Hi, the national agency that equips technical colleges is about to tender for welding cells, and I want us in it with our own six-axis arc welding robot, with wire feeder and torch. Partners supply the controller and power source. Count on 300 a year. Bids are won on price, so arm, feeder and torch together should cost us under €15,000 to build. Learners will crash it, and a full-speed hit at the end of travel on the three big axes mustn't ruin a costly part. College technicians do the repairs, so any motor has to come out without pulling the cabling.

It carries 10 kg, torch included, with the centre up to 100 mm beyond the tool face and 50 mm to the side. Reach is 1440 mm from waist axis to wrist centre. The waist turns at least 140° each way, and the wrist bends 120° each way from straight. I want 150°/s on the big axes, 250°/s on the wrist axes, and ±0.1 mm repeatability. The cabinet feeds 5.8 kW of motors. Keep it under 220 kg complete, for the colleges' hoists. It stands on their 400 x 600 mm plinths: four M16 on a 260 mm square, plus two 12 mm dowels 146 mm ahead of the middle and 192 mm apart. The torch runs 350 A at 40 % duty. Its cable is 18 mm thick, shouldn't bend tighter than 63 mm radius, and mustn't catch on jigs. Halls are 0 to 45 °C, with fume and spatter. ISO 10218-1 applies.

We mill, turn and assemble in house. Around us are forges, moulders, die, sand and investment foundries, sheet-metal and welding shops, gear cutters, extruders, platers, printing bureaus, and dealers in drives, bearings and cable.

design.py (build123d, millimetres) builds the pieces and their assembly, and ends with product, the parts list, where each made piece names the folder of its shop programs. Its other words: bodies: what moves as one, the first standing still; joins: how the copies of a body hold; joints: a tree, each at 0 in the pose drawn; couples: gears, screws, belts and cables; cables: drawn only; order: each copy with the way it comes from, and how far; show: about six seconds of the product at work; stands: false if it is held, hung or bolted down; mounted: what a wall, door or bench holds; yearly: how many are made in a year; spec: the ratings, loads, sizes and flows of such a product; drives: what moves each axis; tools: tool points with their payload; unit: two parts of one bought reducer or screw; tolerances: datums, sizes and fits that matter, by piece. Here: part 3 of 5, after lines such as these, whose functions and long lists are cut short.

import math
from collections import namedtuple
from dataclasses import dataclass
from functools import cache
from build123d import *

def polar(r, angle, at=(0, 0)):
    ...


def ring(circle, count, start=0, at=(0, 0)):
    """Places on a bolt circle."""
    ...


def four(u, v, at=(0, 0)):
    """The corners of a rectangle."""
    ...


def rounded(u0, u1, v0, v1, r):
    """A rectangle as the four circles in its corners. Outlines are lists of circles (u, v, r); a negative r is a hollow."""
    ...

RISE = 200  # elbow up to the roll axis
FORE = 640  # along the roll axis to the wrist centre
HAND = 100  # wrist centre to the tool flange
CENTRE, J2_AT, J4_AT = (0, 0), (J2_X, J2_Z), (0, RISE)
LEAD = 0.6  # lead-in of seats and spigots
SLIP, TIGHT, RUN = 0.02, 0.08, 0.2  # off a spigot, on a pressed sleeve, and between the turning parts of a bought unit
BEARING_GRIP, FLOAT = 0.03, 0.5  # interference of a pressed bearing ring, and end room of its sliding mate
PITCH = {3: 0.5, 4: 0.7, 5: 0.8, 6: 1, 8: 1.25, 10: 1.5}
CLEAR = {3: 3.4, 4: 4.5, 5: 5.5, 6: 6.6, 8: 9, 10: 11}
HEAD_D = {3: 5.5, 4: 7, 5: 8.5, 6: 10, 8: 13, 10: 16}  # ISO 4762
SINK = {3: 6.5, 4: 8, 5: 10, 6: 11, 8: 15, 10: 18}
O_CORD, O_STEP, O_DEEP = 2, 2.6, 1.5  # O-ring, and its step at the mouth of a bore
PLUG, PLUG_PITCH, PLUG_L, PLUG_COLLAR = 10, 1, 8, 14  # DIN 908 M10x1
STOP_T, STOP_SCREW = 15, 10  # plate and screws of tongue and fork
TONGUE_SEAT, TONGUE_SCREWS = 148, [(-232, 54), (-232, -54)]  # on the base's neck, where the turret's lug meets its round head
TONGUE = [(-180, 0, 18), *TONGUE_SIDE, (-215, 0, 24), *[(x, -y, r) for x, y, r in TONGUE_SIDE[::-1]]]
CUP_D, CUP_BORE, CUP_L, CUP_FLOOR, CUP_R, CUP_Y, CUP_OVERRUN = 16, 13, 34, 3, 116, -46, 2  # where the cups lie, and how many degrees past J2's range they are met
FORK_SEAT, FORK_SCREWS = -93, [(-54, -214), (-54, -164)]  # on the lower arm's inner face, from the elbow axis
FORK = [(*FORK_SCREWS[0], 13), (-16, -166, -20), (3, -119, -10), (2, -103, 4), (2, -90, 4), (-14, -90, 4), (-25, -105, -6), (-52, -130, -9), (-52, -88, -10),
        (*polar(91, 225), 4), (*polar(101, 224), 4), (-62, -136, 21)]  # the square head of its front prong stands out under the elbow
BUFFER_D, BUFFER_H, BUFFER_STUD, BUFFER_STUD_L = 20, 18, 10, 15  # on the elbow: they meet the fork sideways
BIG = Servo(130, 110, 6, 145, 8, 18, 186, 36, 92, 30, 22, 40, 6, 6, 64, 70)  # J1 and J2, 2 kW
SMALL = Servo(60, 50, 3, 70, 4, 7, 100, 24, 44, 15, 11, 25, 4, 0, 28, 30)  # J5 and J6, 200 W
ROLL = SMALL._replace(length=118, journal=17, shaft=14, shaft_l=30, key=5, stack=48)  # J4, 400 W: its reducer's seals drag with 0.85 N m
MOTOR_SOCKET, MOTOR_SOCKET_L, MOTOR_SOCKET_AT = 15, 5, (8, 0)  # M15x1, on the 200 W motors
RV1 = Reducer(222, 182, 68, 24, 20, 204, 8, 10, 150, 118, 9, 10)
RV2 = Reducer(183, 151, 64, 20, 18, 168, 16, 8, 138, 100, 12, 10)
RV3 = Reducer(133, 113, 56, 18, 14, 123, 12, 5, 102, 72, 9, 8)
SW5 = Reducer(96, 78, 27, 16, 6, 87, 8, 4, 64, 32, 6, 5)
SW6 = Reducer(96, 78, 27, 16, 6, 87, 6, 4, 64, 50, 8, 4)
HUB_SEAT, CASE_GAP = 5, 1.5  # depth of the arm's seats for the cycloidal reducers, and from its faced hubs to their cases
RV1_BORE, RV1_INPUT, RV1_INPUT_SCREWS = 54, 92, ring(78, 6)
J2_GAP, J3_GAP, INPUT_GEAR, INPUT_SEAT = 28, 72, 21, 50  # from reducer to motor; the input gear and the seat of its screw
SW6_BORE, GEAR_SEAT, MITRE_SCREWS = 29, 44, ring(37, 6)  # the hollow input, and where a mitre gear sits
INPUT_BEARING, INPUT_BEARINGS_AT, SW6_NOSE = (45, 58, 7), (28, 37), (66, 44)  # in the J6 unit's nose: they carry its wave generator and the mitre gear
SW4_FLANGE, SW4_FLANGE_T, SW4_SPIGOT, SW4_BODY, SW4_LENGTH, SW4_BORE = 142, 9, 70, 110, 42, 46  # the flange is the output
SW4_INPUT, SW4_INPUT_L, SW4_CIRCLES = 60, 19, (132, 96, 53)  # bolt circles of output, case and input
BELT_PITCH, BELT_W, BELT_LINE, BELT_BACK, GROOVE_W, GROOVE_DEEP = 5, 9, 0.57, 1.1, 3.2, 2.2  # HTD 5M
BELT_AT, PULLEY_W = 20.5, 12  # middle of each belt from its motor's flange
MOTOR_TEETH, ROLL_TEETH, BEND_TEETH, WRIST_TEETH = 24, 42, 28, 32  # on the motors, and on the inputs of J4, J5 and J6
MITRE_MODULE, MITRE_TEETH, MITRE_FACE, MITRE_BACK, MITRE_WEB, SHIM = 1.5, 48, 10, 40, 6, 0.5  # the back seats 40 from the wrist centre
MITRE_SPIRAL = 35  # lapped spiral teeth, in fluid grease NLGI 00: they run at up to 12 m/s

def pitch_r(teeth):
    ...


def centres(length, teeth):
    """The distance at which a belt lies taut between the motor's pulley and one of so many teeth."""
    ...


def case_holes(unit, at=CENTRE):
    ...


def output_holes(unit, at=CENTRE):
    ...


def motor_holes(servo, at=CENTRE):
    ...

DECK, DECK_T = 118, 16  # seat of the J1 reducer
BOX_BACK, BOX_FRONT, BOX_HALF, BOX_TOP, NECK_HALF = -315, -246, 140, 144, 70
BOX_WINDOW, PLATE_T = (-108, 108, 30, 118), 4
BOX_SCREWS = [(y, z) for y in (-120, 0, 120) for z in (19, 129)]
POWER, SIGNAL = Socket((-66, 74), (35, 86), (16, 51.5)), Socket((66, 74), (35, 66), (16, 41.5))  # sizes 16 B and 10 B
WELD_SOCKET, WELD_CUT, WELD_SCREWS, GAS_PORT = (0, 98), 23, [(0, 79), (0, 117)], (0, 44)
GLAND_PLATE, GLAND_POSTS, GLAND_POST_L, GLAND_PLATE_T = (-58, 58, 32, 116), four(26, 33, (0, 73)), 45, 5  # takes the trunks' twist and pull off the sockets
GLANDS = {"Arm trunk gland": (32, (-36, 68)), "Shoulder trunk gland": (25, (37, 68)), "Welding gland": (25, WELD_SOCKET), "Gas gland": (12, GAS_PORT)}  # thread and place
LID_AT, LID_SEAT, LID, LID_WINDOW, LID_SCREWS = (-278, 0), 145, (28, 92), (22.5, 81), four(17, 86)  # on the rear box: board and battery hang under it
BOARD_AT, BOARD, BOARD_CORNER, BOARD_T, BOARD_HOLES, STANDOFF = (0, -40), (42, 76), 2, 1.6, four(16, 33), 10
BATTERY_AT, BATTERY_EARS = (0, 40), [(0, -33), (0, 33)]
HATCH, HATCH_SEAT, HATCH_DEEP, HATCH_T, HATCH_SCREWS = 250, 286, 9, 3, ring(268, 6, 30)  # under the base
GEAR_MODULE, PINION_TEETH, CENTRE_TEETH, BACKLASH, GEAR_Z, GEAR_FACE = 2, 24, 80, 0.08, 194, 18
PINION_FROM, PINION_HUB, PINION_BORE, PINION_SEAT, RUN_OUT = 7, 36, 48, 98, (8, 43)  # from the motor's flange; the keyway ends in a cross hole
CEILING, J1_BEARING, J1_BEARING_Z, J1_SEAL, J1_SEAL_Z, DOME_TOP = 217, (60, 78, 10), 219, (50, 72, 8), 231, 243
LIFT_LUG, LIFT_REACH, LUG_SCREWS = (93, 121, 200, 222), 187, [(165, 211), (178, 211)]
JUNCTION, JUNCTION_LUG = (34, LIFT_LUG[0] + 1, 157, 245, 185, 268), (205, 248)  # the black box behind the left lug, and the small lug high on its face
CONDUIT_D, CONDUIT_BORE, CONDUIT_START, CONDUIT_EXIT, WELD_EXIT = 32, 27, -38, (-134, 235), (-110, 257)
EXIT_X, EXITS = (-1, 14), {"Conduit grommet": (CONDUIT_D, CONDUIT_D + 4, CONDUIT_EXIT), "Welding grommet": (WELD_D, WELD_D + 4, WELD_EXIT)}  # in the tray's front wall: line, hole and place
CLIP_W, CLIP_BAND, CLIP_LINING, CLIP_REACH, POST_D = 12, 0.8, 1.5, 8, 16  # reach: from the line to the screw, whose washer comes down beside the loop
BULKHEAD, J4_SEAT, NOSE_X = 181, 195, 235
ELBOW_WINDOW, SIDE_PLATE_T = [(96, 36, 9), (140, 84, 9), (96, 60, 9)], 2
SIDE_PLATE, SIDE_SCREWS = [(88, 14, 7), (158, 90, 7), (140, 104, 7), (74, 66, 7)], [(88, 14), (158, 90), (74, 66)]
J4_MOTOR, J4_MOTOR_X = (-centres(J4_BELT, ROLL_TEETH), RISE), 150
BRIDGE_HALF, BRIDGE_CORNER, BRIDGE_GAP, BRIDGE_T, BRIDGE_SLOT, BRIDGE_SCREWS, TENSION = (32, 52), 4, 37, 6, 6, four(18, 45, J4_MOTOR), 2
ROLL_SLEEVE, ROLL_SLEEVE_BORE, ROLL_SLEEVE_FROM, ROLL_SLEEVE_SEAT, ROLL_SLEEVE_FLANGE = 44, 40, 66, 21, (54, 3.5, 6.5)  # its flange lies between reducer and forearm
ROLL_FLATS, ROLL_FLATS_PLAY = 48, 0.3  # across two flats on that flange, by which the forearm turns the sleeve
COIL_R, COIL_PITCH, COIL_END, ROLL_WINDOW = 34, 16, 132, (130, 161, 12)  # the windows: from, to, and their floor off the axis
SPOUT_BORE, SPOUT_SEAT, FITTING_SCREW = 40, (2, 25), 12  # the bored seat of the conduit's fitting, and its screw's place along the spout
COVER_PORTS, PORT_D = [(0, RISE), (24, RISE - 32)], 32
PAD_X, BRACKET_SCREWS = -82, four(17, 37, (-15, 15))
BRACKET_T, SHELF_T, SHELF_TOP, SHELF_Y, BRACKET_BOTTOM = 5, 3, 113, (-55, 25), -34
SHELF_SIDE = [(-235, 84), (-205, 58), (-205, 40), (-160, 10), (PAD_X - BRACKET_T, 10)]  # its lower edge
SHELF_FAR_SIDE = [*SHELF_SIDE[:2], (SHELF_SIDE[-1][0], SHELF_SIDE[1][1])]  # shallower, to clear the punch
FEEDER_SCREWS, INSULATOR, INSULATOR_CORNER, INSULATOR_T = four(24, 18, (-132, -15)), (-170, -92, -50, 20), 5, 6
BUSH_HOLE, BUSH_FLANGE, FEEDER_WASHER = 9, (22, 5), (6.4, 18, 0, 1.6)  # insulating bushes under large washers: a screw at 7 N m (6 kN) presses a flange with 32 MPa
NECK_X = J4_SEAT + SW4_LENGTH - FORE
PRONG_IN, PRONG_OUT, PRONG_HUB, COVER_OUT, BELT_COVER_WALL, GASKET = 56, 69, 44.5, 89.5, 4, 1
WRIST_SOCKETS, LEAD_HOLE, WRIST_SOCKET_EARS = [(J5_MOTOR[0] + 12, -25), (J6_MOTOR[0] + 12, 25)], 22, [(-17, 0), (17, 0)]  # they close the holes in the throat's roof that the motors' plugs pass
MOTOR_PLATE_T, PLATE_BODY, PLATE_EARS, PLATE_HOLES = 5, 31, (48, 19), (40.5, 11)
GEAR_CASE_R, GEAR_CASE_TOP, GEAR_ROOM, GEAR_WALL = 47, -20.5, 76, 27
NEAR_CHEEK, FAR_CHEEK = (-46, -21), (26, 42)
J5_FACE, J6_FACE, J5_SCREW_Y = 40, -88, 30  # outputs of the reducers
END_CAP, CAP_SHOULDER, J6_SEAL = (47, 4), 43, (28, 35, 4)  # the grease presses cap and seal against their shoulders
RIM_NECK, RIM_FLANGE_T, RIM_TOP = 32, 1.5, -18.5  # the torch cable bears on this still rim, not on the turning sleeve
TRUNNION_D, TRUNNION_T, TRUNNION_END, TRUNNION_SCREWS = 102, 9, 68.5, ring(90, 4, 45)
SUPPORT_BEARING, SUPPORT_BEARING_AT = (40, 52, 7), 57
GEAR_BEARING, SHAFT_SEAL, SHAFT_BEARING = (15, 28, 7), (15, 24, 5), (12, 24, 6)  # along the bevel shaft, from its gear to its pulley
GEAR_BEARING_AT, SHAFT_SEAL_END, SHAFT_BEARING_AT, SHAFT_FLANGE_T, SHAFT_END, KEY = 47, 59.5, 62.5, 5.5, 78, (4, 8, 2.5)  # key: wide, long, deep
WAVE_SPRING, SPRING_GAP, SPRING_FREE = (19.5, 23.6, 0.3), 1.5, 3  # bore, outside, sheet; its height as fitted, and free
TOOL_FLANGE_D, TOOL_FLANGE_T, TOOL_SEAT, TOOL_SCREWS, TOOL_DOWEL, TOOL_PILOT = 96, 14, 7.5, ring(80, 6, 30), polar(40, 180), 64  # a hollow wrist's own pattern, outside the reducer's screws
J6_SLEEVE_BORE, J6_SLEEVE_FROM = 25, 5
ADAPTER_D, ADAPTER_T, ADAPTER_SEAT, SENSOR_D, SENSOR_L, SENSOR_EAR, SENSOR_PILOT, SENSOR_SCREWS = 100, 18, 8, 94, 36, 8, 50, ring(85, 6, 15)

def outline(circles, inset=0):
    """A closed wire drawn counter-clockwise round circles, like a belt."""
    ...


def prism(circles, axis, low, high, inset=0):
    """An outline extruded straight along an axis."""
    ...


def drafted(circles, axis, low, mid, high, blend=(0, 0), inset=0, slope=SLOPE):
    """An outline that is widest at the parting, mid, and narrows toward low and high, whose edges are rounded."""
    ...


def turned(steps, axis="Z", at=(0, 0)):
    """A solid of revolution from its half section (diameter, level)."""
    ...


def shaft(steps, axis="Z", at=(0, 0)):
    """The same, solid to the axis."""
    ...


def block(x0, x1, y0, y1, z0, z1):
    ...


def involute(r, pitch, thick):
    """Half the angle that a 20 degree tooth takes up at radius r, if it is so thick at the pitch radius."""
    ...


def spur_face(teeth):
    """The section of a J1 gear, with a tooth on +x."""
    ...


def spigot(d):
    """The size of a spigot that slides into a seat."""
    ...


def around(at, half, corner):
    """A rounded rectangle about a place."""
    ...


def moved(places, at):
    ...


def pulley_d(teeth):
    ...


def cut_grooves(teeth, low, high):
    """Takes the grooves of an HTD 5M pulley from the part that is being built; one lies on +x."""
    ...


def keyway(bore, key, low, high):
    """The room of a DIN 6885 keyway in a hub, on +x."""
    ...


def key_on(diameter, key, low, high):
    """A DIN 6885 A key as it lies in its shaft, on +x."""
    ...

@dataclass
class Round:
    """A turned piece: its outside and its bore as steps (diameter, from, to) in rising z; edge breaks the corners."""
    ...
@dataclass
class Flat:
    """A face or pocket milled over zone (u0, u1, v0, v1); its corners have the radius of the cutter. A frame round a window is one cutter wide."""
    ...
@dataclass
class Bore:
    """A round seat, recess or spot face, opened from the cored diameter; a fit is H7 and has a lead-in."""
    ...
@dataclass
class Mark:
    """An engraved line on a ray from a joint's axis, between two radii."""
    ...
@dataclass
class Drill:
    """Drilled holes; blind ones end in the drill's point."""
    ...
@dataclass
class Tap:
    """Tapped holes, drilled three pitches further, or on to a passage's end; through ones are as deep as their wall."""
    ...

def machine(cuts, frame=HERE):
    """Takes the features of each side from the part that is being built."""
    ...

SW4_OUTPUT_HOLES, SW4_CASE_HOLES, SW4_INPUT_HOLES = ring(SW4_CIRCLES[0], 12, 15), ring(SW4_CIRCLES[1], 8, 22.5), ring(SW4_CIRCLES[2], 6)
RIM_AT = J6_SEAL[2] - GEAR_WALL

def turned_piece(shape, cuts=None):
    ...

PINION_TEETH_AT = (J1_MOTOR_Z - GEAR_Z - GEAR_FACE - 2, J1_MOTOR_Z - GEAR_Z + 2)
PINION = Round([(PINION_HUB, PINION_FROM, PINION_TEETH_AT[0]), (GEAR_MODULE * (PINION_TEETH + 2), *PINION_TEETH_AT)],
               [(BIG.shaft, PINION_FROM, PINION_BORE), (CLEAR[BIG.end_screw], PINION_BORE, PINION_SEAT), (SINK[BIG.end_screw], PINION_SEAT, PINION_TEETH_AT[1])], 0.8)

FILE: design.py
PINION_CUTS = {"+X": [Drill("run-out of the keyway", [(0, RUN_OUT[1])], RUN_OUT[0], PINION_HUB / 2, BIG.shaft / 2 - 1)]}


def make_j1_pinion():
    with BuildPart() as pinion:
        add(PINION.solid())
        extrude(spur_face(PINION_TEETH), amount=PINION_TEETH_AT[1], dir=(0, 0, 1), mode=Mode.INTERSECT)
        machine(PINION_CUTS)
        add(keyway(BIG.shaft, BIG.key, PINION_FROM, RUN_OUT[1]), mode=Mode.SUBTRACT)
    return pinion.part


GEAR_HUB, GEAR_RECESS, GEAR_SCREW_SEAT = (J1_BEARING_Z - GEAR_Z, J1_BEARING_Z + J1_BEARING[2] - GEAR_Z), 2, 12
GEAR_JOURNAL = J1_BEARING[0] + BEARING_GRIP
CENTRE_GEAR = Round([(GEAR_MODULE * (CENTRE_TEETH + 2), 0, GEAR_FACE), (J1_BEARING[0] + 5, GEAR_FACE, GEAR_HUB[0]), (GEAR_JOURNAL, *GEAR_HUB)],
                    [(RV1_INPUT, 0, GEAR_RECESS), (RV1_BORE, GEAR_RECESS, GEAR_HUB[1])], 0.8)
CENTRE_GEAR_CUTS = {"+Z": [Drill("screws", RV1_INPUT_SCREWS, CLEAR[5], GEAR_FACE, GEAR_RECESS), Bore("screw pockets", RV1_INPUT_SCREWS, SINK[5], GEAR_FACE, GEAR_SCREW_SEAT, CLEAR[5])]}


def make_j1_centre_gear():
    with BuildPart() as gear:
        add(CENTRE_GEAR.solid())
        extrude(spur_face(CENTRE_TEETH), amount=GEAR_HUB[1], dir=(0, 0, 1), mode=Mode.INTERSECT)
        machine(CENTRE_GEAR_CUTS)
    return gear.part


ROLL_TEETH_AT = (BELT_AT - PULLEY_W / 2, J4_SEAT - SW4_INPUT_L - J4_MOTOR_X)  # from the plane of the motor's flange
ROLL_COLLAR = (ROLL_TEETH_AT[1], ROLL_TEETH_AT[1] + 2.5)
ROLL_PULLEY = Round([(pulley_d(ROLL_TEETH), *ROLL_TEETH_AT), (SW4_INPUT + 8, *ROLL_COLLAR)], [(SW4_BORE, *ROLL_TEETH_AT), (SW4_INPUT, *ROLL_COLLAR)])
ROLL_PULLEY_CUTS = {"-Z": [Drill("screws", SW4_INPUT_HOLES, CLEAR[3], *ROLL_TEETH_AT)]}


def make_j4_pulley():
    with BuildPart() as pulley:
        add(ROLL_PULLEY.solid())
        cut_grooves(ROLL_TEETH, *ROLL_TEETH_AT)
        machine(ROLL_PULLEY_CUTS)
    return pulley.part


ROLL_FACE = FORE + NECK_X  # the forearm's, from the elbow axis, as are all the sleeve's levels
ROLL_FLANGE_AT, ROLL_SLEEVE_TO = [ROLL_FACE + x for x in ROLL_SLEEVE_FLANGE[1:]], ROLL_FACE + ROLL_SLEEVE_SEAT

J4_SLEEVE = Round([(ROLL_SLEEVE - 0.2, ROLL_SLEEVE_FROM, ROLL_FLANGE_AT[0]), (ROLL_SLEEVE_FLANGE[0], *ROLL_FLANGE_AT), (ROLL_SLEEVE + TIGHT, ROLL_FLANGE_AT[1], ROLL_SLEEVE_TO)],
                  [(ROLL_SLEEVE_BORE, ROLL_SLEEVE_FROM, ROLL_SLEEVE_TO)], 0.6)
J4_SLEEVE_CUTS = {sign + "Y": [Flat("window", (-32, 32, *ROLL_WINDOW[:2]), way * ROLL_SLEEVE / 2, way * ROLL_WINDOW[2], 12),
                               Flat("driving flat", (-22, 22, ROLL_FLANGE_AT[0] - 5, ROLL_FLANGE_AT[1] + 5), way * ROLL_SLEEVE_FLANGE[0] / 2, way * ROLL_FLATS / 2, 12)]
                  for sign, way in (("+", 1), ("-", -1))}


def make_j4_sleeve():
    return turned_piece(J4_SLEEVE, J4_SLEEVE_CUTS)


RING_SHOULDER = SHAFT_BEARING[0] + 3.5  # touches an inner ring only
PULLEY_AT, WASHER_AT, WASHER_D, WASHER_T = SHAFT_BEARING_AT + SHAFT_BEARING[2], SHAFT_END + 0.5, 18, 2
WRIST_TEETH_AT = (PULLEY_AT + 3, PRONG_IN + BELT_AT + PULLEY_W / 2)


def pulley_blank(teeth):
    return Round([(RING_SHOULDER, PULLEY_AT, WRIST_TEETH_AT[0]), (pulley_d(teeth), *WRIST_TEETH_AT)], [(SHAFT_BEARING[0], PULLEY_AT, WASHER_AT), (WASHER_D + 2, WASHER_AT, WRIST_TEETH_AT[1])], 0.3)


def keyed_pulley(teeth):
    with BuildPart() as pulley:
        add(pulley_blank(teeth).solid())
        cut_grooves(teeth, *WRIST_TEETH_AT)
        add(keyway(SHAFT_BEARING[0], KEY[0], PULLEY_AT, WASHER_AT), mode=Mode.SUBTRACT)
    return pulley.part


def make_j5_pulley():
    return keyed_pulley(BEND_TEETH)


def make_wrist_pulley():
    return keyed_pulley(WRIST_TEETH)


TRUNNION_AT, TRUNNION_SEAT, GEAR_BEARING_END = -NEAR_CHEEK[0], -NEAR_CHEEK[0] + 4.5, GEAR_BEARING_AT + GEAR_BEARING[2]
SPRING_AT = SHAFT_BEARING_AT - SPRING_GAP
TRUNNION = Round([(GEAR_ROOM - SLIP, TRUNNION_AT - 5, TRUNNION_AT), (TRUNNION_D, TRUNNION_AT, TRUNNION_AT + TRUNNION_T),
                  (SUPPORT_BEARING[0] + 4, TRUNNION_AT + TRUNNION_T, SUPPORT_BEARING_AT - FLOAT), (SUPPORT_BEARING[0] - SLIP, SUPPORT_BEARING_AT - FLOAT, TRUNNION_END)],
                 [(GEAR_SEAT + 10, TRUNNION_AT - 5, GEAR_BEARING_AT), (GEAR_BEARING[1], GEAR_BEARING_AT, GEAR_BEARING_END), (SHAFT_SEAL[1], GEAR_BEARING_END, SHAFT_SEAL_END),
                  (WAVE_SPRING[0] - 1, SHAFT_SEAL_END, SPRING_AT), (SHAFT_BEARING[1] + SLIP, SPRING_AT, TRUNNION_END)], 0.5)
TRUNNION_CUTS = {"+Z": [Drill("screws", TRUNNION_SCREWS, CLEAR[4], TRUNNION_AT + TRUNNION_T, TRUNNION_AT),
                        Bore("screw pockets", TRUNNION_SCREWS, SINK[4], TRUNNION_AT + TRUNNION_T, TRUNNION_SEAT, CLEAR[4])]}


def make_trunnion():
    return turned_piece(TRUNNION, TRUNNION_CUTS)


SHAFT_FLANGE = (MITRE_BACK + SHIM, MITRE_BACK + SHIM + SHAFT_FLANGE_T)
KEY_AT = (SHAFT_END - 1 - KEY[1], SHAFT_END - 1)
BEVEL_SHAFT = Round([(GEAR_SEAT - SLIP, *SHAFT_FLANGE), (GEAR_BEARING[0] + 3.5, SHAFT_FLANGE[1], GEAR_BEARING_AT), (GEAR_BEARING[0], GEAR_BEARING_AT, SHAFT_BEARING_AT),
                     (SHAFT_BEARING[0], SHAFT_BEARING_AT, SHAFT_END)])
BEVEL_SHAFT_CUTS = {"+Z": [Tap("pulley screw", [CENTRE], 4, SHAFT_END, 10)], "-Z": [Tap("gear screws", MITRE_SCREWS, 3, SHAFT_FLANGE[0], SHAFT_FLANGE_T, through=True)]}


def make_bevel_shaft():
    with BuildPart() as spindle:
        add(BEVEL_SHAFT.solid())
        add(key_on(SHAFT_BEARING[0], KEY[0], *KEY_AT), mode=Mode.SUBTRACT)
        machine(BEVEL_SHAFT_CUTS)
    return spindle.part


OUTPUT_AT, PILOT_DEEP, DOWEL, PIN_GRIP = HAND + J6_FACE, 3, (5, 15), 0.02  # from the tool face
PIN_SEAT = DOWEL[1] - (ADAPTER_T - FLOAT) / 2  # the two pins all but meet in the adapter, so neither can leave its hole
TOOL_FLANGE = Round([(TOOL_FLANGE_D, 0, TOOL_FLANGE_T)], [(TOOL_PILOT, 0, PILOT_DEEP), (J6_SLEEVE_BORE, PILOT_DEEP, J6_SLEEVE_FROM), (J6_SEAL[0], J6_SLEEVE_FROM, OUTPUT_AT),
                                                         (SW6.output, OUTPUT_AT, TOOL_FLANGE_T)], 0.5)
TOOL_FLANGE_CUTS = {"-Z": [Drill("reducer screws", output_holes(SW6), CLEAR[4], PILOT_DEEP, OUTPUT_AT), Bore("screw pockets", output_holes(SW6), SINK[4], PILOT_DEEP, TOOL_SEAT, CLEAR[4]),
                           Tap("tool screws", TOOL_SCREWS, 5, 0, TOOL_FLANGE_T, through=True), Drill("dowel hole", [TOOL_DOWEL], DOWEL[0], 0, 7, blind=True, ream=True),
                           Mark("zero of J6", CENTRE, 0, (TOOL_FLANGE_D / 2 - 5, TOOL_FLANGE_D / 2 + 2), 0)]}


def make_tool_flange():
    return turned_piece(TOOL_FLANGE, TOOL_FLANGE_CUTS)


J6_SLEEVE_STEP, J6_SLEEVE_TOP = OUTPUT_AT + SW6.flange_at - 1, HAND + RIM_AT - 0.5
# too thin to press: retaining compound holds and seals its foot, and its collar stands on the flange and is centred in the reducer's output
J6_SLEEVE = Round([(J6_SEAL[0] - 2 * SLIP, J6_SLEEVE_FROM + 0.3, OUTPUT_AT), (SW6_BORE - 2 * SLIP, OUTPUT_AT, J6_SLEEVE_STEP), (J6_SEAL[0], J6_SLEEVE_STEP, J6_SLEEVE_TOP)],
                  [(J6_SLEEVE_BORE, J6_SLEEVE_FROM + 0.3, J6_SLEEVE_TOP)], 0.5)


def make_j6_sleeve():
    return turned_piece(J6_SLEEVE)


CABLE_RIM = Round([(J6_SEAL[1] - 0.1, RIM_AT, RIM_AT + RIM_FLANGE_T), (RIM_NECK, RIM_AT + RIM_FLANGE_T, RIM_TOP)], [(J6_SLEEVE_BORE, RIM_AT, RIM_TOP)], 0.2, 3)


def make_cable_rim():
    return turned_piece(CABLE_RIM)


CUP = Round([(CUP_D, 0, CUP_L)], [(CLEAR[5], 0, CUP_FLOOR), (CUP_BORE, CUP_FLOOR, CUP_L)])


def make_j2_stop_cup():
    return turned_piece(CUP)


ADAPTER = Round([(ADAPTER_D, 0, ADAPTER_T), (TOOL_PILOT - SLIP, ADAPTER_T, ADAPTER_T + PILOT_DEEP - 0.5)],
                [(SENSOR_PILOT, 0, PILOT_DEEP), (J6_SLEEVE_BORE, PILOT_DEEP, ADAPTER_T + PILOT_DEEP - 0.5)], 0.8)
ADAPTER_CUTS = {"-Z": [Drill("flange screws", TOOL_SCREWS, CLEAR[5], 0, ADAPTER_T), Bore("screw pockets", TOOL_SCREWS, SINK[5], 0, ADAPTER_SEAT, CLEAR[5]),
                       Tap("sensor screws", SENSOR_SCREWS, 5, 0, 10), Drill("hole for both dowels", [TOOL_DOWEL], DOWEL[0], 0, ADAPTER_T, ream=True)]}


def make_torch_adapter():
    return turned_piece(ADAPTER, ADAPTER_CUTS)


# ================================================================ milled and laser-cut pieces
BRIDGE_H, BRIDGE_HOLES = BULKHEAD - J4_MOTOR_X, [(y - J4_MOTOR[0], z - RISE) for y, z in BRIDGE_SCREWS]
BRIDGE_CUTS = {"-Z": [Bore("motor pilot", [CENTRE], SMALL.pilot, 0, BRIDGE_T + 1, fit=True), Tap("motor screws", motor_holes(SMALL), SMALL.screw, 0, BRIDGE_T, through=True)]}


def make_j4_motor_bridge():
    """Straddles the J4 belt, and slides in its slots to tighten it."""
    with BuildPart() as bridge:
        with BuildSketch():
            RectangleRounded(2 * BRIDGE_HALF[0], 2 * BRIDGE_HALF[1], BRIDGE_CORNER)
            with Locations(*BRIDGE_HOLES):
                SlotCenterToCenter(2 * TENSION, BRIDGE_SLOT, mode=Mode.SUBTRACT)
        extrude(amount=BRIDGE_H)
        with BuildSketch(Plane.XY.offset(BRIDGE_T)):
            Rectangle(4 * BRIDGE_HALF[0], 2 * BRIDGE_GAP)
        extrude(amount=BRIDGE_H, mode=Mode.SUBTRACT)
        machine(BRIDGE_CUTS)
    return bridge.part


MOTOR_PLATE_TAPS = [Tap("motor screws", motor_holes(SMALL), SMALL.screw, MOTOR_PLATE_T, MOTOR_PLATE_T, through=True)]


def make_motor_plate():
    """Carries a wrist motor, and slides in its slots to tighten the belt."""
    with BuildPart() as plate:
        with BuildSketch() as flat:
            Rectangle(2 * PLATE_BODY, 2 * PLATE_BODY)
            Rectangle(2 * PLATE_EARS[0], 2 * PLATE_EARS[1])
            fillet(flat.vertices(), 4)
            Circle(SMALL.pilot / 2 + 0.2, mode=Mode.SUBTRACT)
            with Locations(*four(*PLATE_HOLES)):
                SlotCenterToCenter(2 * TENSION, 5, mode=Mode.SUBTRACT)
        extrude(amount=MOTOR_PLATE_T)
        machine({"+Z": MOTOR_PLATE_TAPS})
    return plate.part


def disc(d, thickness, *holes):
    """A round plate with holes (diameter, places)."""
    with BuildPart() as plate:
        with BuildSketch():
            Circle(d / 2)
            for hole, places in holes:
                with Locations(*places):
                    Circle(hole / 2, mode=Mode.SUBTRACT)
        extrude(amount=thickness)
    return plate.part


def make_bottom_cover():
    return disc(HATCH_SEAT - 2, HATCH_T, (CLEAR[5], HATCH_SCREWS))


def make_end_washer():
    return disc(WASHER_D, WASHER_T, (CLEAR[4], [CENTRE]))


def make_bevel_shim():
    return disc(GEAR_SEAT - 0.6, SHIM, (SW6_BORE + 1, [CENTRE]), (CLEAR[3], MITRE_SCREWS))


SOCKET_SCREWS = [at for socket in (POWER, SIGNAL) for at in four(*socket.holes, socket.at)]
GAS_THREAD, STANDOFF_D = 12, 4.2
CONNECTOR_PLATE_HOLES = [Tap("sockets and gland plate", SOCKET_SCREWS + WELD_SCREWS + GLAND_POSTS, 4, PLATE_T, PLATE_T, through=True),
                         Tap("gas fitting", [GAS_PORT], GAS_THREAD, PLATE_T, PLATE_T, 1, through=True)]


def make_connector_plate():
    """Closes the rear box."""
    with BuildPart() as plate:
        with BuildSketch():
            add(Face(outline(rounded(8 - BOX_HALF, BOX_HALF - 8, 9, BOX_TOP - 5, 6))))
            for socket in (POWER, SIGNAL):
                with Locations(socket.at):
                    RectangleRounded(*socket.cut, 2, mode=Mode.SUBTRACT)
            with Locations(WELD_SOCKET):
                Circle(WELD_CUT / 2, mode=Mode.SUBTRACT)
            with Locations(*BOX_SCREWS):
                Circle(CLEAR[5] / 2, mode=Mode.SUBTRACT)
        extrude(amount=PLATE_T)
        machine({"+Z": CONNECTOR_PLATE_HOLES})
    return plate.part


def flat_piece(circles, thickness, hole, places):
    with BuildPart() as plate:
        with BuildSketch():
            add(Face(outline(circles)))
            with Locations(*places):
                Circle(hole / 2, mode=Mode.SUBTRACT)
        extrude(amount=thickness)
    return plate.part


TONGUE_HOLES, FORK_HOLES = ([Drill("screws", places, CLEAR[STOP_SCREW], STOP_T, 0)] for places in (TONGUE_SCREWS, FORK_SCREWS))


def make_j1_stop_tongue():
    """Its neck and its cross bar bend, either way."""
    return flat_piece(TONGUE, STOP_T, CLEAR[STOP_SCREW], TONGUE_SCREWS)


def make_j3_stop_fork():
    """One prong for each end of J3's range."""
    return flat_piece(FORK, STOP_T, CLEAR[STOP_SCREW], FORK_SCREWS)


GLAND_PITCH = 1.5
GLAND_PLATE_TAPS = [Tap(name.lower(), [at], size, GLAND_PLATE_T, GLAND_PLATE_T, GLAND_PITCH, through=True) for name, (size, at) in GLANDS.items()]


def make_gland_plate():
    """Stands on four spacers behind the sockets."""
    with BuildPart() as plate:
        add(flat_piece(rounded(*GLAND_PLATE, 24), GLAND_PLATE_T, CLEAR[4], GLAND_POSTS))
        machine({"+Z": GLAND_PLATE_TAPS})
    return plate.part


BOARD_POSTS, BATTERY_SCREWS = moved(BOARD_HOLES, BOARD_AT), moved(BATTERY_EARS, BATTERY_AT)
BATTERY_COVER_HOLES = [Tap("battery", BATTERY_SCREWS, 4, PLATE_T, PLATE_T, through=True), Drill("standoffs", BOARD_POSTS, STANDOFF_D, PLATE_T, 0)]


def make_battery_cover():
    """Lifts off the rear box with board and battery; its outside is z = 0."""
    with BuildPart() as cover:
        add(flat_piece(around(CENTRE, LID, 10), PLATE_T, CLEAR[4], LID_SCREWS))
        machine({"+Z": BATTERY_COVER_HOLES})
    return cover.part


def make_elbow_side_plate():
    return flat_piece(SIDE_PLATE, SIDE_PLATE_T, CLEAR[4], SIDE_SCREWS)


def make_feeder_back_plate():
    return flat_piece(rounded(SHELF_Y[0] - 3, SHELF_Y[1] + 3, BRACKET_BOTTOM, SHELF_TOP + 3, 4), BRACKET_T, CLEAR[6], BRACKET_SCREWS)


def make_feeder_insulator():
    """Keeps the welding current out of the arm's bearings."""
    return flat_piece(rounded(*INSULATOR, INSULATOR_CORNER), INSULATOR_T, BUSH_HOLE, FEEDER_SCREWS)


def make_battery_board():
    return flat_piece(rounded(-BOARD[0] / 2, BOARD[0] / 2, -BOARD[1] / 2, BOARD[1] / 2, BOARD_CORNER), BOARD_T, 3.2, BOARD_HOLES)


def make_feeder_shelf():
    """A bent channel whose sides deepen toward the back plate that it is welded to."""
    (y0, y1), t, back, front = SHELF_Y, SHELF_T, SHELF_SIDE[0][0], SHELF_SIDE[-1][0]
    with BuildPart() as shelf:
        add(prism(rounded(y0, y1, -20, SHELF_TOP, 2 * t), "X", back, front))
        add(prism(rounded(y0 + t, y1 - t, -30, SHELF_TOP - t, t), "X", back, front), mode=Mode.SUBTRACT)
        with BuildSketch(Plane.XZ):
            Polygon(*SHELF_SIDE, (front, SHELF_TOP), (back, SHELF_TOP), align=None)
        extrude(amount=y1 - y0, both=True, mode=Mode.INTERSECT)
        add(block(back, front, y1 - 2 * t, y1, 0, SHELF_FAR_SIDE[-1][1]), mode=Mode.SUBTRACT)
        with Locations(*[(x, y, SHELF_TOP) for x, y in FEEDER_SCREWS]):
            Hole(BUSH_HOLE / 2)
    return shelf.part


# ================================================================ bought: servo motors, with the flange's face on z = 0 and the shaft toward +z
def tapped(size, places, start, end, pitch=0, male=False):
    """Threads along z, as a bought unit lists them."""
    return [{"male": male, "d": size, "pitch": pitch or PITCH[size], "from": [*at, start], "to": [*at, end]} for at in places]


def drill_through(d, places, start, end):
    add([prism([(*at, d / 2)], "Z", *sorted((start, end))) for at in places], mode=Mode.SUBTRACT)


def servo_levels(servo):
    """Front of the stator, front of the brake, and the rear of the frame."""
    front = -servo.ear - servo.flange / 12
    return front, front - servo.stack - servo.flange / 12, servo.cap - servo.length


def servo_socket(servo):
    """Where the lead for power, brake and encoder leaves the motor's +x side."""
    half, rear = servo.flange / 2, servo_levels(servo)[2]
    return (half - 2, 0, rear - servo.cap / 2) if servo is ROLL else (half + 14, 0, rear + 40)


@cache
def servo_frame(servo):
    half, rear, bore = servo.flange / 2, servo_levels(servo)[2], servo.journal + RUN
    notch = polar(servo.circle / 2, 45)[0] - HEAD_D[servo.screw] / 2 - 1.5
    with BuildPart() as frame:
        add(drafted(rounded(-half, half, -half, half, half / 8), "Z", rear, 0, 0, blend=(half / 20, 0), slope=0))
        with PolarLocations(0, 4):  # the corners are cut back for the screws
            add(prism(rounded(notch, half + 20, notch, half + 20, HEAD_D[servo.screw] / 2), "Z", rear - 1, -servo.ear), mode=Mode.SUBTRACT)
        add(Round([(spigot(servo.pilot), -1, servo.step)]).solid())
        if servo not in (SMALL, ROLL):
            x, _, z = servo_socket(servo)
            add(shaft([(32, half - 2), (32, half + 3), (28, half + 3), (28, x)], "X", (0, z)))
        add(shaft([(bore, rear), (bore, rear + 4), (0.84 * servo.flange, rear + 4), (0.84 * servo.flange, -servo.ear), (bore, -servo.ear), (bore, servo.step)]), mode=Mode.SUBTRACT)
        drill_through(CLEAR[servo.screw], motor_holes(servo), -servo.ear, 0)
    return frame.part


@cache
def servo_stator(servo):
    front = servo_levels(servo)[0]
    return turned_piece(Round([(0.84 * servo.flange, front - servo.stack, front)], [(servo.rotor + 1, front - servo.stack, front)]))


@cache
def servo_brake(servo):
    _, front, rear = servo_levels(servo)
    return turned_piece(Round([(0.8 * servo.flange, rear + 4, front)], [(servo.journal + RUN, rear + 4, front)]))


@cache
def servo_encoder(servo):
    rear = servo_levels(servo)[2]
    with BuildPart() as encoder:
        add(drafted([(0, 0, servo.cap_d / 2)], "Z", -servo.length, rear, rear, blend=(servo.cap_d / 12, 0), slope=0.05))
        if servo is ROLL:
            x, _, z = servo_socket(servo)
            add(prism(rounded(-8, 8, z - 7, z + 7, 2), "X", 12, x))
        if servo is SMALL:  # its keyed socket is in its back
            add(shaft([(MOTOR_SOCKET, -servo.length - MOTOR_SOCKET_L), (MOTOR_SOCKET, -servo.length)], "Z", MOTOR_SOCKET_AT))
        drill_through(servo.journal + RUN, [CENTRE], rear - servo.cap / 2, rear)
    return encoder.part


@cache
def servo_rotor(servo):
    (front, _, rear), journal = servo_levels(servo), servo.journal
    with BuildPart() as rotor:
        add(Round([(journal, rear - servo.cap / 2 + RUN, front - servo.stack), (servo.rotor, front - servo.stack, front), (journal, front, servo.step + 1),
                   (servo.shaft - SLIP, servo.step + 1, servo.shaft_l)], edge=1).solid())
        add(key_on(servo.shaft, servo.key, servo.step + 5, servo.shaft_l - 2))
        if servo.end_screw:
            drill_through(servo.end_screw, [CENTRE], servo.shaft_l - 16, servo.shaft_l)
    return rotor.part


# ================================================================ bought: reducers, with the output's face on z = 0 and the input toward +z
OUTPUT_THREAD = {RV1: 17, RV2: 18, RV3: 16, SW5: 12, SW6: 9}
CYCLOIDS, FACE_RING = (RV1, RV2, RV3), {RV1: 98, RV2: 60, RV3: 45, SW6: 34}  # the O-ring in the output's face
MAIN_BEARING = (9, 14)


def case_groove(unit):
    """Middle of the O-ring's groove on a reducer's pilot."""
    return unit.flange_at + unit.flange_t + (7 if unit in CYCLOIDS else 2.5)


@cache
def reducer_case(unit):
    out, (low, high), top = unit.output + RUN, MAIN_BEARING, unit.flange_at + unit.flange_t
    front = HUB_SEAT + CASE_GAP if unit in CYCLOIDS else 4.5
    outside = [(spigot(unit.body), front, unit.flange_at), (unit.flange, unit.flange_at, top), (spigot(unit.body), top, unit.length)]
    bore = [(out, front, low - RUN), (out + 6, low - RUN, high + RUN), (out, high + RUN, unit.length if unit in CYCLOIDS else unit.length - 3)]
    if unit is SW5:
        bore += [(RING_SHOULDER + RUN, unit.length - 3, unit.length)]
    if unit is SW6:
        (_, d, width), (lower, upper) = INPUT_BEARING, INPUT_BEARINGS_AT
        outside += [(SW6_NOSE[0], unit.length, SW6_NOSE[1])]
        bore += [(d, unit.length - 3, lower + width), (d - 4, lower + width, upper), (d, upper, SW6_NOSE[1])]
    with BuildPart() as case:
        add(Round(outside, edge=LEAD).solid())
        add(shaft([(d, z) for d, *levels in bore for z in levels]), mode=Mode.SUBTRACT)
        if unit in FACE_RING:
            d, z = unit.body - 2 * O_DEEP, case_groove(unit) - O_STEP / 2
            add(turned([(d, z), (unit.flange, z), (unit.flange, z + O_STEP), (d, z + O_STEP)]), mode=Mode.SUBTRACT)
        drill_through(CLEAR[unit.screw], case_holes(unit), unit.flange_at, top)
    return case.part


@cache
def reducer_output(unit):
    d, (low, high), top = spigot(unit.output), MAIN_BEARING, unit.length - 2 if unit in CYCLOIDS else unit.flange_at
    with BuildPart() as output:
        add(Round([(d, 0, low), (d + 6, low, high), (d, high, top)]).solid())
        if unit is not SW5:
            drill_through({RV1: RV1_BORE, SW6: SW6_BORE}.get(unit, INPUT_GEAR + RUN), [CENTRE], 0, top)
        if unit in (RV1, RV2):
            drill_through(RV1_INPUT + RUN if unit is RV1 else BIG.shaft + 14, [CENTRE], top - 16, top)
        if unit in CYCLOIDS:  # the grease passes its crankshafts into a recess in the face
            drill_through(5, ring(FACE_RING[unit] - 12, 3, 100), 0, top)
            drill_through(FACE_RING[unit] - 4, [CENTRE], 0, O_DEEP)
        if unit in FACE_RING:
            d = FACE_RING[unit]
            add(turned([(d, 0), (d + 2 * O_STEP, 0), (d + 2 * O_STEP, O_DEEP), (d, O_DEEP)]), mode=Mode.SUBTRACT)
        drill_through(unit.out_screw, output_holes(unit), 0, OUTPUT_THREAD[unit])
    return output.part


RV1_TOP, SW6_TOP = GEAR_Z + GEAR_RECESS - DECK, -MITRE_BACK - SHIM - J6_FACE


def j1_reducer_input():
    low = RV1.length - 18 + RUN
    with BuildPart() as hub:
        add(Round([(RV1_INPUT - SLIP, low, RV1_TOP)], [(RV1_BORE, low, RV1_TOP)]).solid())
        drill_through(5, RV1_INPUT_SCREWS, RV1_TOP - 12, RV1_TOP)
    return hub.part


def input_gear(servo, unit, gap):
    """The input gear that comes with a cycloidal reducer, from the motor's flange; it seats on the end of the shaft."""
    start, hub, tip = servo.step + 2, servo.shaft_l + 5, gap + unit.length - 8
    with BuildPart() as gear:
        add(Round([(servo.shaft + 12, start, hub), (INPUT_GEAR, hub, tip)],
                  [(servo.shaft, start, servo.shaft_l), (CLEAR[servo.end_screw], servo.shaft_l, INPUT_SEAT), (SINK[servo.end_screw], INPUT_SEAT, tip)], LEAD).solid())
        add(keyway(servo.shaft, servo.key, start, servo.shaft_l), mode=Mode.SUBTRACT)
    return gear.part


def wave_generator(unit):
    low, high = unit.flange_at + RUN, unit.length - 3 - RUN
    with BuildPart() as generator:
        if unit is SW6:
            d, (lower, upper) = INPUT_BEARING[0], (INPUT_BEARINGS_AT[0], SW6_NOSE[1])
            add(Round([(unit.output, low, high), (d + 4, high, lower), (d, lower, upper), (d + 4, upper, upper + 0.8), (GEAR_SEAT - SLIP, upper + 0.8, SW6_TOP)], [(SW6_BORE, low, SW6_TOP)]).solid())
            drill_through(3, MITRE_SCREWS, SW6_TOP - 8, SW6_TOP)
        else:
            shoulder, end = PULLEY_AT - J5_FACE, SHAFT_END - J5_FACE
            add(Round([(unit.output, low, high), (RING_SHOULDER, high, shoulder), (SHAFT_BEARING[0] - SLIP, shoulder, end)]).solid())
            add(key_on(SHAFT_BEARING[0], KEY[0], *[z - J5_FACE for z in KEY_AT]))
            drill_through(4, [CENTRE], end - 10, end)
    return generator.part


SW4_WALL, SW4_NECK = 14, SW4_LENGTH - SW4_FLANGE_T  # the J4 unit lies the other way round: its case's rear is z = 0


def j4_reducer_case():
    with BuildPart() as case:
        add(Round([(spigot(SW4_BODY), 0, SW4_NECK - 1)], [(SW4_INPUT + RUN, 0, SW4_WALL), (96 + RUN, SW4_WALL, 22 - RUN), (102 + RUN, 22 - RUN, 28 + RUN), (96 + RUN, 28 + RUN, SW4_NECK - 1)]).solid())
        drill_through(5, SW4_CASE_HOLES, 0, SW4_WALL - 1)
    return case.part


def j4_reducer_output():
    with BuildPart() as output:
        add(Round([(96, SW4_WALL + RUN, 22), (102, 22, 28), (96, 28, SW4_NECK), (SW4_FLANGE, SW4_NECK, SW4_LENGTH), (SW4_SPIGOT - SLIP, SW4_LENGTH, SW4_LENGTH + 3.5)],
                  [(88 + RUN, SW4_WALL + RUN, 26 + RUN), (SW4_BORE, 26 + RUN, SW4_LENGTH + 3.5)]).solid())
        drill_through(CLEAR[5], SW4_OUTPUT_HOLES, SW4_NECK, SW4_LENGTH)
    return output.part


def j4_wave_generator():
    with BuildPart() as generator:
        add(Round([(SW4_INPUT - SLIP, -SW4_INPUT_L, SW4_WALL + RUN), (88, SW4_WALL + RUN, 26)], [(SW4_BORE, -SW4_INPUT_L, 26)]).solid())
        drill_through(3, SW4_INPUT_HOLES, -SW4_INPUT_L, 7 - SW4_INPUT_L)
    return generator.part


# ================================================================ bought: belts, pulleys, gears, bearings and seals
PULLEY_HUB, SET_SCREW_AT = 24, 10


@cache
def motor_pulley(servo):
    low, high, d = BELT_AT - PULLEY_W / 2, BELT_AT + PULLEY_W / 2, pulley_d(MOTOR_TEETH)
    with BuildPart() as pulley:
        add(turned([(servo.shaft, 6.5), (PULLEY_HUB, 6.5), (PULLEY_HUB, low - 1), (d + 6, low - 1), (d + 6, low), (d, low), (d, high), (d + 6, high), (d + 6, high + 1), (servo.shaft, high + 1)]))
        cut_grooves(MOTOR_TEETH, low, high)
        add(keyway(servo.shaft, servo.key, 0, high + 1), mode=Mode.SUBTRACT)
        add(prism([(0, SET_SCREW_AT, 2)], "Y", 0, PULLEY_HUB), mode=Mode.SUBTRACT)
    return pulley.part


def timing_belt(length, teeth):
    """Drawn in place: the driven pulley at the origin with a groove on -x, the motor's pulley on +x."""
    big, small, c = pitch_r(teeth), pitch_r(MOTOR_TEETH), centres(length, teeth)
    lean = math.asin((big - small) / c)
    wrap, run = big * (math.pi / 2 + lean), c * math.cos(lean)

    def point(s, h):  # s along the pitch line from the far side of the driven pulley, h outside it
        s = (s + length / 2) % length - length / 2
        way, s = math.copysign(1, s), abs(s)
        turn = math.pi - min(s, wrap) / big - max(s - wrap - run, 0) / small
        along = min(max(s - wrap, 0), run) / run
        r = big + (small - big) * along + h
        return c * along + r * math.cos(turn), way * r * math.sin(turn)

    tooth = [(-1.5, 0.05), (-1.2, 1.2), (-0.5, 1.9), (0.5, 1.9), (1.2, 1.2), (1.5, 0.05)]
    with BuildPart() as belt:
        with BuildSketch():
            add(Face(outline([(0, 0, big + BELT_BACK), (c, 0, small + BELT_BACK)])))
            Polygon(*[point(k * BELT_PITCH + s, 0.15 - BELT_LINE - deep) for k in range(length // BELT_PITCH) for s, deep in tooth][::-1], align=None, mode=Mode.SUBTRACT)
        extrude(amount=BELT_W / 2, both=True)
    return belt.part


@cache
def mitre_gear():
    """Right-hand spiral teeth on a cone whose apex is the origin; the back is toward +z, and a tooth's heel lies on +x."""
    r, lean = MITRE_MODULE * MITRE_TEETH / 2, math.sqrt(0.5)
    back = r / lean  # radius of the spur gear that the back cone unrolls to
    near, root = 1 - MITRE_FACE / back, 1.25 * MITRE_MODULE

    def flank(height, way, scale):
        radius, turn = r + height * lean, way * involute(back + height, back, math.pi * MITRE_MODULE / 2 - 0.08) / lean
        return Vector(radius * math.cos(turn), radius * math.sin(turn), r - height * lean) * scale

    heights = [-root - 0.3, -MITRE_MODULE / 2, MITRE_MODULE / 3, MITRE_MODULE]
    sections = []
    for scale in [near + (1 - near) * k / 4 for k in range(5)]:
        twist = math.degrees(math.tan(math.radians(MITRE_SPIRAL)) * math.log(scale) / lean)
        corners = [flank(h, -1, scale) for h in heights] + [flank(h, 1, scale) for h in heights[::-1]]
        sections.append(Wire.make_polygon([(p * ((r * scale / lean) / (lean * (p.X + p.Z)))).rotate(Axis.Z, twist) for p in corners]))
    foot, seat = (2 * (r - root * lean), r + root * lean), MITRE_BACK - MITRE_WEB
    with BuildPart() as gear:
        add(turned([(SW6_BORE + 1, seat), (48, seat), (foot[0] * near - 0.6, foot[1] * near - 0.3), (foot[0] + 0.4, foot[1] + 0.2), (64, MITRE_BACK), (GEAR_SEAT + 6, MITRE_BACK), (GEAR_SEAT + 6, MITRE_BACK + 2.5),
                    (GEAR_SEAT, MITRE_BACK + 2.5), (GEAR_SEAT, MITRE_BACK), (SW6_BORE + 1, MITRE_BACK)]))
        with PolarLocations(0, MITRE_TEETH):
            add(Solid.make_loft(sections))
        drill_through(CLEAR[3], MITRE_SCREWS, seat, MITRE_BACK)
    return gear.part

def left_mitre_gear():
    with BuildPart() as gear:
        add(mirror(mitre_gear(), Plane.XZ, mode=Mode.PRIVATE))
    return gear.part


@cache
def bearing_ring(size, outer):
    bore, d, width = size
    middle = bore + 0.32 * (d - bore)
    return turned_piece(Round([(d, 0, width)], [(middle + 0.6, 0, width)], 0.3) if outer else Round([(middle, 0, width)], [(bore, 0, width)], 0.3))


@cache
def lip_seal(size):
    """The air side lies on z = 0."""
    bore, d, w = size
    h = d - bore
    with BuildPart() as seal:
        add(turned([(d - 0.6, 0), (d, 0.1 * w), (d, w), (d - 0.24 * h, w), (d - 0.28 * h, 0.3 * w), (bore + 0.34 * h, 0.3 * w), (bore + 0.34 * h, 0.95 * w), (bore + 0.2 * h, 0.95 * w),
                    (bore, 0.72 * w), (bore + 0.15 * h, 0.28 * w), (bore + 0.16 * h, 0)]))
    return seal.part


def wave_spring():
    """Three waves, as fitted."""
    (bore, d, sheet), turns = WAVE_SPRING, range(0, 360, 10)
    wave = (SPRING_GAP - sheet) / 2
    rims = [Edge.make_spline([(*polar(r, a), wave + polar(wave, 3 * a)[0]) for a in turns], periodic=True) for r in (bore / 2, d / 2)]
    with BuildPart() as spring:
        extrude(Face.make_surface_from_curves(*rims), amount=sheet, dir=(0, 0, 1))
    return spring.part


def end_cap():
    d, w = END_CAP
    with BuildPart() as cap:
        add(shaft([(d - 0.8, 0), (d, 0.6), (d, w), (d - 4, w), (d - 4, 1.5)]))
    return cap.part


@cache
def o_ring(bore):
    with BuildPart() as cord:
        Torus(bore / 2 + O_CORD / 2, O_CORD / 2)
    return cord.part


# ================================================================ bought: fasteners and fittings
def hexagon(across_flats, level, amount, mode=Mode.ADD):
    with BuildSketch(Plane.XY.offset(level)) as flats:
        RegularPolygon(across_flats / 2, 6, major_radius=False)
    extrude(flats.sketch, amount=amount, mode=mode)


@cache
def cap_screw(size, length):
    """ISO 4762."""
    with BuildPart() as screw:
        add(shaft([(size - PITCH[size], -length), (size, PITCH[size] / 2 - length), (size, 0), (HEAD_D[size], 0), (HEAD_D[size], 0.9 * size), (HEAD_D[size] - 0.2 * size, size)]))
        hexagon({3: 2.5, 4: 3, 5: 4, 6: 5, 8: 6, 10: 8}[size], size, -0.55 * size, Mode.SUBTRACT)
    return screw.part


@cache
def button_screw(size, length):
    """ISO 7380."""
    with BuildPart() as screw:
        add(shaft([(size - PITCH[size], -length), (size, PITCH[size] / 2 - length), (size, 0), (1.9 * size, 0), (1.9 * size, 0.1 * size), (1.45 * size, 0.38 * size), (0.9 * size, 0.55 * size)]))
        hexagon(0.625 * size, 0.55 * size, -0.35 * size, Mode.SUBTRACT)
    return screw.part


@cache
def set_screw(length):
    """ISO 4026 M4."""
    with BuildPart() as screw:
        add(shaft([(2.5, -length), (4, 0.75 - length), (4, 0)]))
        hexagon(2, 0, -2.5, Mode.SUBTRACT)
    return screw.part


@cache
def screw_plug():
    """DIN 908."""
    with BuildPart() as plug:
        add(shaft([(PLUG - 1.4, -PLUG_L), (PLUG, 0.7 - PLUG_L), (PLUG, 0), (PLUG_COLLAR, 0), (PLUG_COLLAR, 2.5), (PLUG_COLLAR - 1, 3)]))
        hexagon(5, 3, -5, Mode.SUBTRACT)
    return plug.part


@cache
def collar(bore, d, low, high):
    """A plain ring: washer or standoff."""
    with BuildPart() as plain:
        add(turned([(bore, low), (d, low), (d, high), (bore, high)]))
    return plain.part


@cache
def dowel(d, length):
    """ISO 2338."""
    with BuildPart() as pin:
        add(shaft([(0.8 * d, 0), (d, 0.1 * d), (d, length - 0.1 * d), (0.8 * d, length)]))
    return pin.part


def diamond_pin():
    """Its shank is pressed in; its head is relieved along x, so that beside a pilot it only clocks the piece."""
    d, length = DOWEL
    with BuildPart() as pin:
        add(shaft([(0.8 * d, 0), (d + PIN_GRIP, 0.1 * d), (d + PIN_GRIP, PIN_SEAT), (d, PIN_SEAT), (d, length - 0.1 * d), (0.8 * d, length)]))
        with BuildSketch(Plane.XY.offset(PIN_SEAT)):
            Circle(d)
            Polygon((0.4 * d, 0), (0, 0.7 * d), (-0.4 * d, 0), (0, -0.7 * d), align=None, mode=Mode.SUBTRACT)
        extrude(amount=length, mode=Mode.SUBTRACT)
    return pin.part


def shaft_key():
    with BuildPart() as key:
        add(key_on(SHAFT_BEARING[0], KEY[0], *KEY_AT))
    return key.part


@cache
def stop_buffer():
    with BuildPart() as pad:
        add(shaft([(BUFFER_STUD, -BUFFER_STUD_L), (BUFFER_STUD, 0), (BUFFER_D, 0), (BUFFER_D, BUFFER_H - 1.5), (BUFFER_D - 3, BUFFER_H)]))
        hexagon(8, BUFFER_H, -6, Mode.SUBTRACT)
    return pad.part


# ================================================================ bought: electrics; on the connector plate, z points out of the base
SOCKET_FLANGE, SOCKET_BACK, WELD_BACK, GAS_BACK, BATTERY_EAR, BATTERY_H = 4.5, -16, -30, -18, 4, 19


def heavy_socket(size):
    """A bulkhead housing with its insert and its locking pins."""
    half, rows = size.cut[1] / 2, size.cut[1] // 9
    with BuildPart() as socket:
        add(prism(around(CENTRE, (21.5, size.holes[1] + 5), 4), "Z", 0, SOCKET_FLANGE))
        add(prism(around(CENTRE, (20, half + 3.5), 5), "Z", 0, 29))
        add(prism(around(CENTRE, (17, half - 0.5), 3), "Z", SOCKET_BACK, 0))
        add(prism(around(CENTRE, (17, half), 3), "Z", 14, 29), mode=Mode.SUBTRACT)
        add([prism([(u, 8 * k - 4 * (rows - 1), 2 if size is POWER and k in (0, rows - 1) else 1.25)], "Z", 14, 23) for u in (-9, 0, 9) for k in range(rows)])
        add([prism([(v, 18, 3)], "X", *span) for v in (11 - half, half - 11) for span in ((18, 25), (-25, -18))])
        drill_through(CLEAR[4], four(*size.holes), 0, SOCKET_FLANGE)
    return socket.part


WRIST_SOCKET_T, WRIST_SOCKET_MOUTH = 3, (-11, 0, 16)


@cache
def wrist_socket():
    """An angled flange socket, sealed to the face z = 0; a pigtail with the motor's plug leaves its back."""
    x, _, z = WRIST_SOCKET_MOUTH
    with BuildPart() as socket:
        add(prism([(*WRIST_SOCKET_EARS[0], 5), (0, 0, 14), (*WRIST_SOCKET_EARS[1], 5), (0, 0, 14)], "Z", 0, WRIST_SOCKET_T))
        add(drafted(around(CENTRE, (9, 10), 3), "Z", 0, 0, z + 10, blend=(0, 3), slope=0))
        add(shaft([(17, x), (17, 0)], "X", (0, z)))
        drill_through(CLEAR[4], WRIST_SOCKET_EARS, 0, WRIST_SOCKET_T)
    return socket.part


MOTOR_PLUG_MOUTH = (-13, 0, 11)


@cache
def motor_plug():
    """An angled plug with a coupling nut, which lies on z = 0."""
    x, _, z = MOTOR_PLUG_MOUTH
    with BuildPart() as plug:
        add(Round([(MOTOR_SOCKET + 3, 0, 6), (MOTOR_SOCKET, 6, z + 6)]).solid())
        add(shaft([(7, x), (9, x + 3), (9, 0)], "X", (0, z)))
        drill_through(MOTOR_SOCKET, [CENTRE], 0, MOTOR_SOCKET_L)
    return plug.part


def weld_socket():
    ears = [(y - WELD_SOCKET[0], z - WELD_SOCKET[1]) for y, z in WELD_SCREWS]
    with BuildPart() as socket:
        add(prism([(*ears[0], 6), (0, 0, 15), (*ears[1], 6), (0, 0, 15)], "Z", 0, SOCKET_FLANGE))
        add(shaft([(WELD_CUT - 1, WELD_BACK), (WELD_CUT - 1, 0), (28, 0), (26, 20)]))
        drill_through(13, [CENTRE], -6, 20)
        drill_through(CLEAR[4], ears, 0, SOCKET_FLANGE)
    return socket.part


def gas_fitting():
    with BuildPart() as fitting:
        hexagon(14, 0, 8)
        add(shaft([(GAS_THREAD, GAS_BACK), (GAS_THREAD, 16)]))
        drill_through(6, [CENTRE], GAS_BACK, 16)
    return fitting.part


def gas_nut():
    with BuildPart() as nut:
        hexagon(17, 0, 5)
        drill_through(GAS_THREAD, [CENTRE], 0, 5)
    return nut.part


GLAND_SIZES, GLAND_THREAD_L = {12: (15, 22, 3.5, 7), 25: (30, 30, 9, 17), 32: (36, 35, 11, 21)}, 8  # spanner, height, thinnest and thickest cable


def cable_gland(size):
    spanner, height, _, bore = GLAND_SIZES[size]
    with BuildPart() as body:
        add(shaft([(size - 1.4, -GLAND_THREAD_L), (size, 0.7 - GLAND_THREAD_L), (size, 0), (size, 7), (spanner, 7), (spanner, height - 5), (size, height)]))
        hexagon(spanner, 0, 4)
        hexagon(spanner, 7, height - 14)
        drill_through(bore, [CENTRE], -GLAND_THREAD_L, height)
    return body.part


LUG_T, LUG_BARREL = 0.8, (-8, 16)  # the barrel's offset and height


def earth_lug():
    """A ring terminal whose barrel is bent upright."""
    x, height = LUG_BARREL
    with BuildPart() as lug:
        add(prism([(0, 0, 4.75), (x, 0, 2.8)], "Z", 0, LUG_T))
        add(shaft([(5.6, LUG_T), (5.6, height)], "Z", (x, 0)))
        drill_through(5.3, [CENTRE], 0, LUG_T)
    return lug.part


def battery_pack():
    with BuildPart() as pack:
        add(drafted(rounded(-17, 17, -28, 28, 4), "Z", 0, 0, BATTERY_H, blend=(0, 4), slope=0))
        add(prism([(*at, 5) for at in BATTERY_EARS], "Z", 0, BATTERY_EAR))
        drill_through(CLEAR[4], BATTERY_EARS, 0, BATTERY_EAR)
    return pack.part


def p_clip(d):
    """Drawn shut, with its screw on the z axis and its line along y."""
    r, reach = d / 2 + CLIP_LINING + CLIP_BAND, d / 2 + CLIP_REACH
    with BuildPart() as clip:
        add(prism([(-reach, r, r)], "Y", -CLIP_W / 2, CLIP_W / 2))
        add(prism([(0, 0, CLIP_W / 2), (1 - reach, CLIP_W / 2 - 1, 1), (1 - reach, 1 - CLIP_W / 2, 1)], "Z", 0, 2 * CLIP_BAND))
        add(prism([(-reach, r, d / 2)], "Y", -CLIP_W, CLIP_W), mode=Mode.SUBTRACT)
        drill_through(5.3, [CENTRE], 0, 2 * CLIP_BAND)
    return clip.part


def exit_grommet(bore, hole):
    """Lines a hole in the tray's wall; its flange lies on z = 0."""
    end = EXIT_X[0] - EXIT_X[1] + 2
    with BuildPart() as bush:
        add(turned([(bore, end + 2), (bore + 1.5, end), (hole - 1, end), (hole + 0.4, end + 1.5), (hole + 0.4, 0), (hole + 4, 0), (hole + 4, 2), (bore + 2, 2), (bore, 1)]))
    return bush.part


def junction_box():
    """Behind the left lug: here the J1 and J2 leads plug in. Its screwed face is z = 0, and its lid is toward -z."""
    x0, x1, y0, y1, z0, z1 = JUNCTION
    with BuildPart() as box:
        with BuildSketch() as side:
            with Locations(((y0 + y1) / 2, (z0 + z1) / 2)):
                Rectangle(y1 - y0, z1 - z0)
            chamfer(side.vertices(), 12)
        extrude(amount=x0 - x1)
        chamfer(box.edges().group_by(Axis.Z)[0], 3)
        add(drafted(around(JUNCTION_LUG, (9, 6), 2), "Z", 0, 0, 5, blend=(0, 1.5)))
        drill_through(5, LUG_SCREWS, -12, 0)
    return box.part


FITTING_D, FITTING_NECK, FITTING_COLLAR, FITTING_SPAN, CONDUIT_END = SPOUT_BORE - 0.2, SPOUT_BORE - 3, SPOUT_BORE + 4, (-1, SPOUT_SEAT[1] - 1), 17


def conduit_fitting():
    """Grips the conduit's end from outside, and stops on the spout's mouth; the set screw stands in its groove."""
    (low, high), groove = FITTING_SPAN, (FITTING_SCREW - 2.5, FITTING_SCREW + 2.5)
    with BuildPart() as fitting:
        add(Round([(FITTING_COLLAR, low, SPOUT_SEAT[0]), (FITTING_D, SPOUT_SEAT[0], groove[0]), (FITTING_NECK, *groove), (FITTING_D, groove[1], high)],
                  [(CONDUIT_D + 0.2, low, CONDUIT_END), (CONDUIT_BORE, CONDUIT_END, high)]).solid())
    return fitting.part


@cache
def cable_bush():
    """Lines a port of the elbow cover; its flange lies on z = 0."""
    with BuildPart() as bush:
        add(turned([(PORT_D - 5, -8), (PORT_D - 2, -8), (PORT_D + 0.4, -6), (PORT_D + 0.4, 0), (PORT_D + 5, 0), (PORT_D + 5, 1.5), (PORT_D + 2, 3), (PORT_D - 3, 3), (PORT_D - 5, 1.5)]))
    return bush.part


# ================================================================ bought: welding gear
FEEDER_Z, FEEDER_OUTLET = SHELF_TOP + INSULATOR_T, 10
